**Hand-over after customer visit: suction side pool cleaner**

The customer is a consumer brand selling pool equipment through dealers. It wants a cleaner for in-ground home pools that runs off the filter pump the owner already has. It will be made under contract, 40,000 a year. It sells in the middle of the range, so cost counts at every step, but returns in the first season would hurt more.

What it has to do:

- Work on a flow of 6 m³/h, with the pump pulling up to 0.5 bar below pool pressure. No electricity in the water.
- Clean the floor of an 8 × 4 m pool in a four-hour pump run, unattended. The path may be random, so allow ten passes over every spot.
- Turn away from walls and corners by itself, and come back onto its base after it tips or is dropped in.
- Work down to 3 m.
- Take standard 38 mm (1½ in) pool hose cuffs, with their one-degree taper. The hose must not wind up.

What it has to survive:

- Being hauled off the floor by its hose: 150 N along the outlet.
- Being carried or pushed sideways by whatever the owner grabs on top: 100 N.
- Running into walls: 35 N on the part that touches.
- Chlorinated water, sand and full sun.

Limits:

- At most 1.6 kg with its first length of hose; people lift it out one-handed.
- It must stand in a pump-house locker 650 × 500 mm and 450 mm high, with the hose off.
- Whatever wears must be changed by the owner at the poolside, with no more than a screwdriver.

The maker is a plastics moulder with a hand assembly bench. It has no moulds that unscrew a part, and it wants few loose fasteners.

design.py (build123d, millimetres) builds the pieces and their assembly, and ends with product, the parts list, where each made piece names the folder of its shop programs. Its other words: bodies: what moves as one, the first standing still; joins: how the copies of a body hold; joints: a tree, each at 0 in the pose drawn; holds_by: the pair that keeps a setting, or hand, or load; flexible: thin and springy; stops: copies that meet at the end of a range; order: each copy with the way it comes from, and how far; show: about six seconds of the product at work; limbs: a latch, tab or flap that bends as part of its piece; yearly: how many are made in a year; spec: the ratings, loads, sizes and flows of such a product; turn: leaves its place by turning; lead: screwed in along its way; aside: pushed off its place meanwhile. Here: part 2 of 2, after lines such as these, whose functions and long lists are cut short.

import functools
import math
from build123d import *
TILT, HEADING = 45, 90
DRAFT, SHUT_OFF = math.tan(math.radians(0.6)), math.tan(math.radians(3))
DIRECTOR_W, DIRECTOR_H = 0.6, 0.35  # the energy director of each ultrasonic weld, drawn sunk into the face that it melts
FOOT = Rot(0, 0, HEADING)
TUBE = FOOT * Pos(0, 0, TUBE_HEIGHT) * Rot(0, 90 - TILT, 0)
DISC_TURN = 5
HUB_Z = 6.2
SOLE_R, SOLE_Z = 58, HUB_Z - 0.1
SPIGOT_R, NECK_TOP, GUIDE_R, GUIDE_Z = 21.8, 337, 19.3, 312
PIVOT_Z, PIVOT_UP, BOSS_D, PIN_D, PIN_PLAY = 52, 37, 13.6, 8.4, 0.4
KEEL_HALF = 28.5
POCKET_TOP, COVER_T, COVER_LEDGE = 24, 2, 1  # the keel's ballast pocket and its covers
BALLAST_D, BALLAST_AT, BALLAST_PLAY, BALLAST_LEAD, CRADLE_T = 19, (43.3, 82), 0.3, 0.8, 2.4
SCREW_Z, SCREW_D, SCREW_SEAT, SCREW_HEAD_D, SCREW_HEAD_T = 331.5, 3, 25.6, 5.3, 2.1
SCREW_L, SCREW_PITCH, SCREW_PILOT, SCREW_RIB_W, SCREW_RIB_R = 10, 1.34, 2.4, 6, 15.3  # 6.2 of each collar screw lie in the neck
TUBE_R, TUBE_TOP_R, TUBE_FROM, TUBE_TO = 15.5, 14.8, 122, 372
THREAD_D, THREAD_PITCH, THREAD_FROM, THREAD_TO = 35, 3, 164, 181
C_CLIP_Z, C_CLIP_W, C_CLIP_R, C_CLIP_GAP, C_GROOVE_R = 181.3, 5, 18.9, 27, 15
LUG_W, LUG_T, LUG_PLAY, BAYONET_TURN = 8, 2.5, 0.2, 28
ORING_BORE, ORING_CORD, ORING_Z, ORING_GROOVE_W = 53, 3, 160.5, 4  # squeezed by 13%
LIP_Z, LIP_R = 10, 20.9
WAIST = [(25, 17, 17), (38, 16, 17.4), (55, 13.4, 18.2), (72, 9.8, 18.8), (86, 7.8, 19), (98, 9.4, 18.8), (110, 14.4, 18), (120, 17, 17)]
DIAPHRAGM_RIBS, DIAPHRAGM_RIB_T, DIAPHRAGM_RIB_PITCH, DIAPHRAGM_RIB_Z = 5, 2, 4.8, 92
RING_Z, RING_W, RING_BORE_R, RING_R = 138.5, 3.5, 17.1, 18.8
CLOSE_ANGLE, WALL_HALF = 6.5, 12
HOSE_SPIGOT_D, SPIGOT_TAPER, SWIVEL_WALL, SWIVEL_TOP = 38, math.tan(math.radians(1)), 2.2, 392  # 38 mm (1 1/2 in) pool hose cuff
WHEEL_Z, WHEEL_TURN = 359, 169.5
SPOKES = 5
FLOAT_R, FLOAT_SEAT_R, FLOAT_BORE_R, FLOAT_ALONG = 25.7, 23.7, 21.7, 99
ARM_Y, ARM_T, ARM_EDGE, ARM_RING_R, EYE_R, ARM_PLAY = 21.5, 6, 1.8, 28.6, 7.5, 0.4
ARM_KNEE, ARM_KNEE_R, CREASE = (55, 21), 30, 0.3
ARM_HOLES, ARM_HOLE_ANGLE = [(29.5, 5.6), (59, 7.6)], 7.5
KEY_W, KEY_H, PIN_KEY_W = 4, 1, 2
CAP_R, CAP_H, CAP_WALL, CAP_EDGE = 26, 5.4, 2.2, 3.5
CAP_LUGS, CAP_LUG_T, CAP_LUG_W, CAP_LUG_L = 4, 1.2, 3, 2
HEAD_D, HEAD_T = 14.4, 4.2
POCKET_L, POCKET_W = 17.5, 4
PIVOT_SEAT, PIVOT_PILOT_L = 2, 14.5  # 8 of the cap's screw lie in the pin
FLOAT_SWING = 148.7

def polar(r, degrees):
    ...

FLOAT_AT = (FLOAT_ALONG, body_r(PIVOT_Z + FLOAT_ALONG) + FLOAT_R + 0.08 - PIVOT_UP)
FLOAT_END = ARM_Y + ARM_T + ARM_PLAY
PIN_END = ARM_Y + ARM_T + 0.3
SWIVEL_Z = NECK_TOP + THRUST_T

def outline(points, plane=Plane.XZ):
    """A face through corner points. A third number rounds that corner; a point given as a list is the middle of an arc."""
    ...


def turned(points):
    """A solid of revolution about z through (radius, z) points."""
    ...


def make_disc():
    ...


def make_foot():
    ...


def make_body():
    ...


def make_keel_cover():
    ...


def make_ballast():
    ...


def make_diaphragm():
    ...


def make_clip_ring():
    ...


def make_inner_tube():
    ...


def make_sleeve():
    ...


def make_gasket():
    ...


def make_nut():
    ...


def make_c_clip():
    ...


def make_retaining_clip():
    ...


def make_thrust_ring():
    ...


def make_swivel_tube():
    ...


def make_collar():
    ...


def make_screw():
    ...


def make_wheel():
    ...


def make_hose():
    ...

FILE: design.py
# ---------------------------------------------------------------- float
@functools.cache
def make_float_arm():
    centre = Vector(FLOAT_AT)
    lower = math.degrees(math.atan2(centre.Y, centre.X) - math.acos((EYE_R - ARM_RING_R) / centre.length))
    with BuildPart() as arm:
        with BuildSketch():
            upper = math.degrees(math.atan2(ARM_KNEE[1], ARM_KNEE[0]) + math.acos(EYE_R / Vector(ARM_KNEE).length))
            to_knee = Vector(ARM_KNEE) - centre
            ring = math.degrees(math.atan2(to_knee.Y, to_knee.X) - math.acos(ARM_RING_R / to_knee.length))
            on_ring = [tuple(centre + Vector(polar(ARM_RING_R, a)))[:2] for a in (lower, 0, ring)]
            add(outline([polar(EYE_R, lower), on_ring[0], list(on_ring[1]), on_ring[2], (*ARM_KNEE, ARM_KNEE_R), polar(EYE_R, upper),
                         [-EYE_R, 0]], Plane.XY))
        extrude(amount=ARM_T / 2, both=True)
        fillet(arm.edges().filter_by(Plane.XY), ARM_EDGE)
        with Locations(FLOAT_AT):
            Cylinder(FLOAT_SEAT_R + 0.1, ARM_T, mode=Mode.SUBTRACT)
        with Locations((FLOAT_AT[0] - FLOAT_SEAT_R, FLOAT_AT[1])):
            Box(2 * KEY_H + 0.3, KEY_W + 0.2, ARM_T, mode=Mode.SUBTRACT)
        with Locations((PIN_D / 2, 0)):
            Box(2 * KEY_H + 0.3, PIN_KEY_W + 0.2, ARM_T, mode=Mode.SUBTRACT)
        # the crease that runs through its holes
        for z in (ARM_T / 2, -ARM_T / 2):
            start = Plane(origin=(*polar(EYE_R, ARM_HOLE_ANGLE), z), x_dir=(0, 0, 1), z_dir=(*polar(1, ARM_HOLE_ANGLE), 0))
            extrude(outline([(CREASE, 0), (0, 2 * CREASE), (-CREASE, 0), (0, -2 * CREASE)], start), FLOAT_ALONG - EYE_R, dir=start.z_dir,
                    mode=Mode.SUBTRACT)
        for r, d, mouth in [(r, d, 1.6) for r, d in ARM_HOLES] + [(0, PIN_D + PIN_PLAY, 0.4)]:
            z = ARM_T / 2
            with Locations(polar(r, ARM_HOLE_ANGLE)):
                add(turned([(0, -z), (d / 2 + mouth, -z), (d / 2 + 0.05, mouth - z), (d / 2, 0), (d / 2 + 0.05, z - mouth),
                            (d / 2 + mouth, z), (0, z)]), mode=Mode.SUBTRACT)
    return arm.part


@functools.cache
def make_float_barrel():
    half = [(FLOAT_R - ARM_Y * DRAFT, ARM_Y), (FLOAT_SEAT_R, ARM_Y), (FLOAT_SEAT_R - 0.07, FLOAT_END), (FLOAT_BORE_R, FLOAT_END)]
    with BuildPart() as barrel:
        add(turned([(FLOAT_R, 0), *half, (FLOAT_BORE_R - FLOAT_END * DRAFT, 0), *[(r, -z) for r, z in half[::-1]]]))
        # keys that keep the two arms in line
        with Locations((-FLOAT_SEAT_R, 0, ARM_Y + 1.4), (-FLOAT_SEAT_R, 0, -ARM_Y - 1.4)):
            Box(2 * KEY_H - 0.3, KEY_W, 3)
    return barrel.part


@functools.cache
def make_float_cap():
    floor, weld_r, fit = CAP_H - CAP_WALL, (FLOAT_SEAT_R + FLOAT_BORE_R) / 2, FLOAT_BORE_R - 0.1
    with BuildPart() as cap:
        Cone(CAP_R, CAP_R - 0.2, CAP_H, align=(Align.CENTER, Align.CENTER, Align.MIN))
        fillet(cap.edges().group_by(Axis.Z)[-1], CAP_EDGE)
        add(turned([(0, 0), (FLOAT_BORE_R, 0), (FLOAT_BORE_R - 0.1, floor, 1), (0, floor)]), mode=Mode.SUBTRACT)
        # it is welded on the whole end of the barrel, and stops there clear of the arm
        add(turned([(weld_r - DIRECTOR_W / 2, 0), (weld_r, -DIRECTOR_H), (weld_r + DIRECTOR_W / 2, 0)]))
        # lugs that centre it in the bore
        lug = [(fit - CAP_LUG_W, floor + 0.5), (fit - CAP_LUG_W + 1, -CAP_LUG_L), (fit - 0.5, -CAP_LUG_L), (fit, -CAP_LUG_L / 2), (fit, 0),
               (fit + 0.5, 0.01), (fit + 0.5, floor + 0.5)]
        for k in range(CAP_LUGS):
            extrude(outline(lug, Plane.XZ.rotated((0, 0, 45 + 360 / CAP_LUGS * k))), CAP_LUG_T / 2, both=True)
    return cap.part


def pin_head(z, way):
    """The domed head of the pivot pin and of its cap, standing on z."""
    r = HEAD_D / 2
    crown = z + way * HEAD_T
    return turned([(0, z), (PIN_D / 2 - 0.5, z), (r - 0.5, z + way * 0.2), (r, z + way * 0.7), (r, z + way * 1.7), [r - 0.7, crown - way * 1.2],
                   (r - 2.4, crown - way * 0.4), (0, crown)])


@functools.cache
def make_pivot_pin():
    pilot, pilot_end = SCREW_PILOT / 2 + 0.05, PIN_END - PIVOT_PILOT_L
    with BuildPart() as pin:
        add(pin_head(-PIN_END, -1))
        add(turned([(0, -PIN_END - 1), (PIN_D / 2, -PIN_END - 1), (PIN_D / 2, PIN_END - 0.5), (PIN_D / 2 - 0.5, PIN_END), (0, PIN_END)]))
        # key, by which it turns with the arms, so that its web always lies along them
        with Locations((0, PIN_D / 2, 2 - PIN_END)):
            Box(PIN_KEY_W, 2 * KEY_H, 5)
        # pilot hole for the screw of the cap, deeper than the screw so that it cores out this end
        add(turned([(0, pilot_end), (pilot - PIVOT_PILOT_L * DRAFT, pilot_end), (pilot, PIN_END - 0.4), (SCREW_D / 2 + 0.1, PIN_END),
                    (SCREW_D / 2 + 0.1, PIN_END + 1), (0, PIN_END + 1)]), mode=Mode.SUBTRACT)
        # pockets that core out the shank
        for way in (1, -1):
            with BuildSketch(Plane.YZ.offset(way * 1.2)):
                with Locations((0, POCKET_L / 2 + 0.2 - PIN_END), (0, POCKET_L * 1.5 + 2 - PIN_END)):
                    SlotOverall(POCKET_L, POCKET_W, rotation=90)
            extrude(amount=way * PIN_D / 2, taper=-2, mode=Mode.SUBTRACT)
    return pin.part


@functools.cache
def make_pivot_cap():
    bore, well = SCREW_D / 2 + 0.1, SCREW_HEAD_D / 2 + 0.25
    with BuildPart() as cap:
        add(pin_head(0, 1))
        # hole and sunk seat of its screw
        add(turned([(0, -1), (bore, -1), (bore, PIVOT_SEAT), (well, PIVOT_SEAT), (well + 0.05, HEAD_T + 1), (0, HEAD_T + 1)]),
            mode=Mode.SUBTRACT)
    return cap.part


def at(x, y, z):
    """A point given on the tube, in the frame of the product."""
    return list((TUBE * Pos(x, y, z)).position)


if __name__ == "__main__":
    pivot = TUBE * Plane((-PIVOT_UP, 0, PIVOT_Z), (0, 0, 1), (0, -1, 0)).location
    barrel = pivot * Pos(FLOAT_AT)
    arm_y, cover_y = ARM_Y + ARM_T / 2, KEEL_HALF - COVER_T / 2
    assembly = Compound(children=[
        Rot(0, 0, HEADING + DISC_TURN) * make_disc(),  # Finned disc-1
        FOOT * make_foot(),  # Foot pad-1
        TUBE * make_body(),  # Main body-1
        TUBE * Pos(BALLAST_AT[0], 0, BALLAST_AT[1]) * Rot(90, 0, 0) * make_ballast(),  # Ballast-1
        *[TUBE * Pos(0, way * cover_y, 0) * make_keel_cover() for way in (-1, 1)],  # Keel cover
        TUBE * make_retaining_clip(),  # Retaining clip-1
        TUBE * make_diaphragm(),  # Diaphragm-1
        TUBE * Pos(0, 0, RING_Z + RING_W / 2) * make_clip_ring(),  # Clip ring-1
        TUBE * make_sleeve(),  # Sleeve-1
        TUBE * Pos(0, 0, ORING_Z) * make_gasket(),  # Gasket-1
        TUBE * Rot(0, 0, 45) * make_nut(),  # Cassette nut-1
        TUBE * Pos(0, 0, C_CLIP_Z + C_CLIP_W / 2) * make_c_clip(),  # C-clip-1
        TUBE * Rot(0, 0, 45) * make_inner_tube(),  # Inner tube-1
        TUBE * Pos(0, 0, NECK_TOP) * make_thrust_ring(),  # Thrust ring-1
        TUBE * make_swivel_tube(),  # Swivel tube-1
        TUBE * make_collar(),  # Swivel collar-1
        *[TUBE * Pos(0, way * SCREW_SEAT, SCREW_Z) * Rot(-90 * way, 0, 0) * make_screw() for way in (-1, 1)],  # Screw
        TUBE * Rot(0, 0, WHEEL_TURN - 180 / SPOKES) * make_wheel(),  # Deflector wheel-1
        TUBE * make_hose(),  # Lead hose-1
        *[pivot * Pos(0, 0, way * arm_y) * make_float_arm() for way in (1, -1)],  # Float arm
        barrel * make_float_barrel(),  # Float barrel-1
        *[barrel * Rot(turn, 0, 0) * Pos(0, 0, FLOAT_END) * make_float_cap() for turn in (0, 180)],  # Float cap
        pivot * Rot(0, 0, -90) * make_pivot_pin(),  # Pivot pin-1
        pivot * Pos(0, 0, PIN_END) * Rot(0, 0, -90) * make_pivot_cap(),  # Pivot cap-1
        pivot * Pos(0, 0, PIN_END + PIVOT_SEAT) * make_screw(),  # Screw-3
    ])

BLUE, NAVY = "#0a7cc4 plastic", "#1b2452 plastic"
UP_TUBE = [0, *polar(1, TILT)]
DOWN_TUBE = [-v for v in UP_TUBE]
OVER_TUBE = [0, *polar(1, TILT + 90)]
product = {
    "name": "Suction side pool cleaner",
    "yearly": 40000,
    "pieces": {
        "Finned disc": {"folder": "finned_disc", "material": "TPU", "finish": NAVY},  # 80 Shore A
        "Foot pad": {"folder": "foot_pad", "material": "TPU", "finish": BLUE},
        "Main body": {"folder": "main_body", "material": "ASA", "finish": BLUE},
        "Ballast": {"folder": "ballast", "material": "stainless steel 316", "finish": "stainless steel"},  # it lies in the water
        "Keel cover": {"folder": "keel_cover", "material": "ASA", "finish": BLUE},
        "Retaining clip": {"folder": "retaining_clip", "material": "acetal (POM)", "finish": NAVY},
        "Diaphragm": {"folder": "diaphragm", "material": "silicone", "finish": "#e8e4d4 plastic"},  # 50 Shore A
        "Clip ring": {"folder": "clip_ring", "material": "acetal (POM)", "finish": NAVY},
        "Sleeve": {"folder": "sleeve", "material": "ABS", "finish": BLUE},
        "Gasket": {"bought": f"ORING {ORING_BORE}x{ORING_CORD}", "material": "rubber EPDM"},  # 50 Shore A, fitted with silicone grease
        "Cassette nut": {"folder": "cassette_nut", "material": "ABS", "finish": NAVY,
                         "threads": [{"male": False, "d": THREAD_D, "pitch": THREAD_PITCH, "from": [0, 0, THREAD_FROM], "to": [0, 0, THREAD_TO]}]},
        "C-clip": {"folder": "c_clip", "material": "acetal (POM)", "finish": NAVY},
        "Inner tube": {"folder": "inner_tube", "material": "ABS", "finish": BLUE,
                       "threads": [{"male": True, "d": THREAD_D, "pitch": THREAD_PITCH, "from": [0, 0, THREAD_FROM], "to": [0, 0, THREAD_TO]}]},
        "Thrust ring": {"folder": "thrust_ring", "material": "HDPE", "finish": "white plastic"},
        "Swivel tube": {"folder": "swivel_tube", "material": "acetal (POM)", "finish": NAVY},
        "Swivel collar": {"folder": "swivel_collar", "material": "ASA", "finish": NAVY},
        "Screw": {"bought": f"thread-forming screw for plastics {SCREW_D} x {SCREW_L}, pan head, cross recess, blunt end, A4",
                  "material": "stainless steel 316", "finish": "stainless steel",
                  "threads": [{"male": True, "d": SCREW_D, "pitch": -SCREW_PITCH, "from": [0, 0, 0], "to": [0, 0, -SCREW_L]}]},
        "Deflector wheel": {"folder": "deflector_wheel", "material": "PP", "finish": BLUE},  # an impact copolymer, UV-stabilised
        "Lead hose": {"bought": "pool vacuum hose 38 mm x 0.75 m, corrugated, with cuffs", "material": "LDPE", "finish": "#ebe8ea plastic",
                      "grams": 170, "flexible": True},
        "Float arm": {"folder": "float_arm", "material": "ASA", "finish": BLUE},
        "Float barrel": {"folder": "float_barrel", "material": "ASA", "finish": NAVY},
        "Float cap": {"folder": "float_cap", "material": "ASA", "finish": NAVY},
        "Pivot pin": {"folder": "pivot_pin", "material": "acetal (POM)", "finish": BLUE},  # pin and cap of a UV-stabilised grade
        "Pivot cap": {"folder": "pivot_cap", "material": "acetal (POM)", "finish": BLUE},
    },
    "bodies": {
        "disc": ["Finned disc-1"],
        "head": ["Main body-1", "Foot pad-1", "Ballast-1", "Keel cover-1", "Keel cover-2", "Retaining clip-1", "Diaphragm-1", "Clip ring-1",
                 "Sleeve-1", "Gasket-1", "Cassette nut-1", "C-clip-1", "Inner tube-1", "Thrust ring-1", "Swivel collar-1", "Screw-1",
                 "Screw-2"],
        "float": ["Float barrel-1", "Float arm-1", "Float arm-2", "Float cap-1", "Float cap-2", "Pivot pin-1", "Pivot cap-1", "Screw-3"],
        "hose": ["Swivel tube-1", "Lead hose-1"],
        "wheel": ["Deflector wheel-1"],
    },
    "joins": [
        ["Ballast-1", "Main body-1", "press"],
        # The welds are ultrasonic; those of the float are leak tested under water
        ["Keel cover-1", "Main body-1", "weld"],
        ["Keel cover-2", "Main body-1", "weld"],
        ["Float cap-1", "Float barrel-1", "weld"],
        ["Float cap-2", "Float barrel-1", "weld"],
        ["Foot pad-1", "Main body-1", "snap"],  # its soft lip is worked over the flange
        ["Diaphragm-1", "Inner tube-1", "snap"],  # stretched over the bead, and drawn as stretched
        ["Diaphragm-1", "Sleeve-1", "snap"],  # its lip is folded, and springs open in front of the nose
        ["Clip ring-1", "Diaphragm-1", "snap"],  # a closed ring, slid into the groove while the rubber gives
        ["Retaining clip-1", "Main body-1", "snap"],
        ["C-clip-1", "Inner tube-1", "snap"],
        ["Deflector wheel-1", "Swivel collar-1", "snap"],  # it stays free to turn
        ["Lead hose-1", "Swivel tube-1", "press"],
    ],
    "joints": [
        {"name": "steer", "type": "hinge", "on": "disc", "moves": "head", "at": [0, 0, HUB_Z], "axis": [0, 0, 1]},
        {"name": "float", "type": "hinge", "on": "head", "moves": "float", "at": at(-PIVOT_UP, 0, PIVOT_Z), "axis": [1, 0, 0],
         "range": [0, FLOAT_SWING], "holds_by": "load"},
        {"name": "swivel", "type": "hinge", "on": "head", "moves": "hose", "at": at(0, 0, SWIVEL_Z), "axis": UP_TUBE, "holds_by": "load"},
        {"name": "deflector", "type": "hinge", "on": "head", "moves": "wheel", "at": at(0, 0, WHEEL_Z), "axis": UP_TUBE},
    ],
    "stops": [
        {"joint": "float", "at": 0, "between": ["Float barrel-1", "Main body-1"]},
        {"joint": "float", "at": FLOAT_SWING, "between": ["Float arm-1", "Foot pad-1"]},
    ],
    "limbs": [
        {"name": name, "of": "Diaphragm-1",
         "box": [[min(way * 2, way * LIP_R), -WALL_HALF, WAIST[1][0]], [max(way * 2, way * LIP_R), WALL_HALF, DIAPHRAGM_RIB_Z - 1]],
         "at": at(way * WAIST[1][1], 0, WAIST[1][0]), "axis": [way, 0, 0], "range": [0, CLOSE_ANGLE]}
        for name, way in (("upper wall", -1), ("lower wall", 1))
    ],
    "order": [
        {"put": ["Main body-1"]},
        {"put": ["Ballast-1"], "from": [1, 0, 0], "travel": 70},
        {"put": ["Keel cover-1"], "from": [1, 0, 0], "travel": 60},
        {"put": ["Keel cover-2"], "from": [-1, 0, 0], "travel": 60},
        {"put": ["Thrust ring-1"], "from": UP_TUBE, "travel": 20},
        {"put": ["Swivel tube-1"], "from": UP_TUBE, "travel": 20},
        {"put": ["Swivel collar-1"], "from": UP_TUBE, "travel": 80},
        {"put": ["Screw-1"], "from": [1, 0, 0], "travel": 20},
        {"put": ["Screw-2"], "from": [-1, 0, 0], "travel": 20},
        {"group": "cassette", "steps": [
            {"put": ["Inner tube-1"]},
            # the ring waits further up the tube until the diaphragm is on, and is then slid back over it with soapy water
            {"put": ["Clip ring-1"], "from": DOWN_TUBE, "travel": 30},
            {"put": ["Diaphragm-1"], "from": DOWN_TUBE, "travel": 35, "aside": {"Clip ring-1": [12 * v for v in UP_TUBE]}},
            {"put": ["Sleeve-1"], "from": DOWN_TUBE, "travel": 170},
            {"put": ["Cassette nut-1"], "lead": THREAD_PITCH, "at": at(0, 0, 0),
             "path": [[length * v for v in UP_TUBE] for length in (5 * THREAD_PITCH, TUBE_TO - THREAD_FROM)]},
            {"put": ["C-clip-1"], "from": OVER_TUBE, "travel": 40},
            {"put": ["Gasket-1"], "from": UP_TUBE, "travel": 220},
            {"put": ["Retaining clip-1"], "turn": {"at": at(0, 0, 0), "axis": UP_TUBE, "angle": -BAYONET_TURN}, "from": DOWN_TUBE, "travel": 30},
        ]},
        # For a new diaphragm the owner peels off the foot pad, pinches the two pads and draws the cassette out by them
        {"put": ["@cassette"], "from": DOWN_TUBE, "travel": 440},
        {"put": ["Foot pad-1"], "from": [0, 0, -1], "travel": 20},
        {"group": "float", "steps": [
            {"put": ["Float barrel-1"]},
            {"put": ["Float arm-1"], "from": [1, 0, 0], "travel": 20},
            {"put": ["Float arm-2"], "from": [-1, 0, 0], "travel": 20},
            {"put": ["Float cap-1"], "from": [1, 0, 0], "travel": 15},
            {"put": ["Float cap-2"], "from": [-1, 0, 0], "travel": 15},
        ]},
        {"put": ["@float"], "from": OVER_TUBE, "travel": 40},
        {"put": ["Pivot pin-1"], "from": [-1, 0, 0], "travel": 70},
        {"put": ["Pivot cap-1"], "from": [1, 0, 0], "travel": 25},
        {"put": ["Screw-3"], "from": [1, 0, 0], "travel": 20},
        {"put": ["Finned disc-1"], "from": [0, 0, -1], "travel": 30},  # stretched over the sole
        {"put": ["Deflector wheel-1"], "from": UP_TUBE, "travel": 60},
        {"put": ["Lead hose-1"], "from": UP_TUBE, "travel": 50},
    ],
    "show": [
        {"move": {"float": 33}, "seconds": 0.8},
        *[{"move": {"upper wall": shut, "lower wall": shut, "steer": 6 * (k + 1), "swivel": -5 * (k + 1), "deflector": 40 * (k + 1),
                    "float": 33 + 2 * shut}, "seconds": 0.25}
          for k, shut in enumerate([CLOSE_ANGLE, 0] * 5)],
        {"move": {"steer": -50, "swivel": -20, "deflector": 0, "float": 90}, "seconds": 1.8},
        {"move": {"steer": 0, "swivel": 0, "deflector": -144, "float": 0}, "seconds": 1.2},
    ],
    "spec": {
        "grams": 1500,
        "depth_m": 3,
        "loads": [
            {"on": "Swivel tube-1", "newtons": 150, "way": UP_TUBE},  # hauled off the floor by its hose
            {"on": "Float barrel-1", "newtons": 100, "way": [1, 0, 0]},  # carried or pushed by the float
            {"on": "Inner tube-1", "newtons": 35, "way": UP_TUBE},  # full suction on the shut diaphragm
            {"on": "Deflector wheel-1", "newtons": 35, "way": [0, -1, 0]},  # a hop against the wall
        ],
        "use": "wet, outdoor",
        # 6 to 6.5 m3/h; the 0.5 bar is the pump's suction, below the pressure of the pool
        "flows": [{"of": "water", "bar": 0.5, "in": [0, 0, SOLE_Z], "out": at(0, 0, SWIVEL_TOP - 5), "bore": 10}],
    },
}
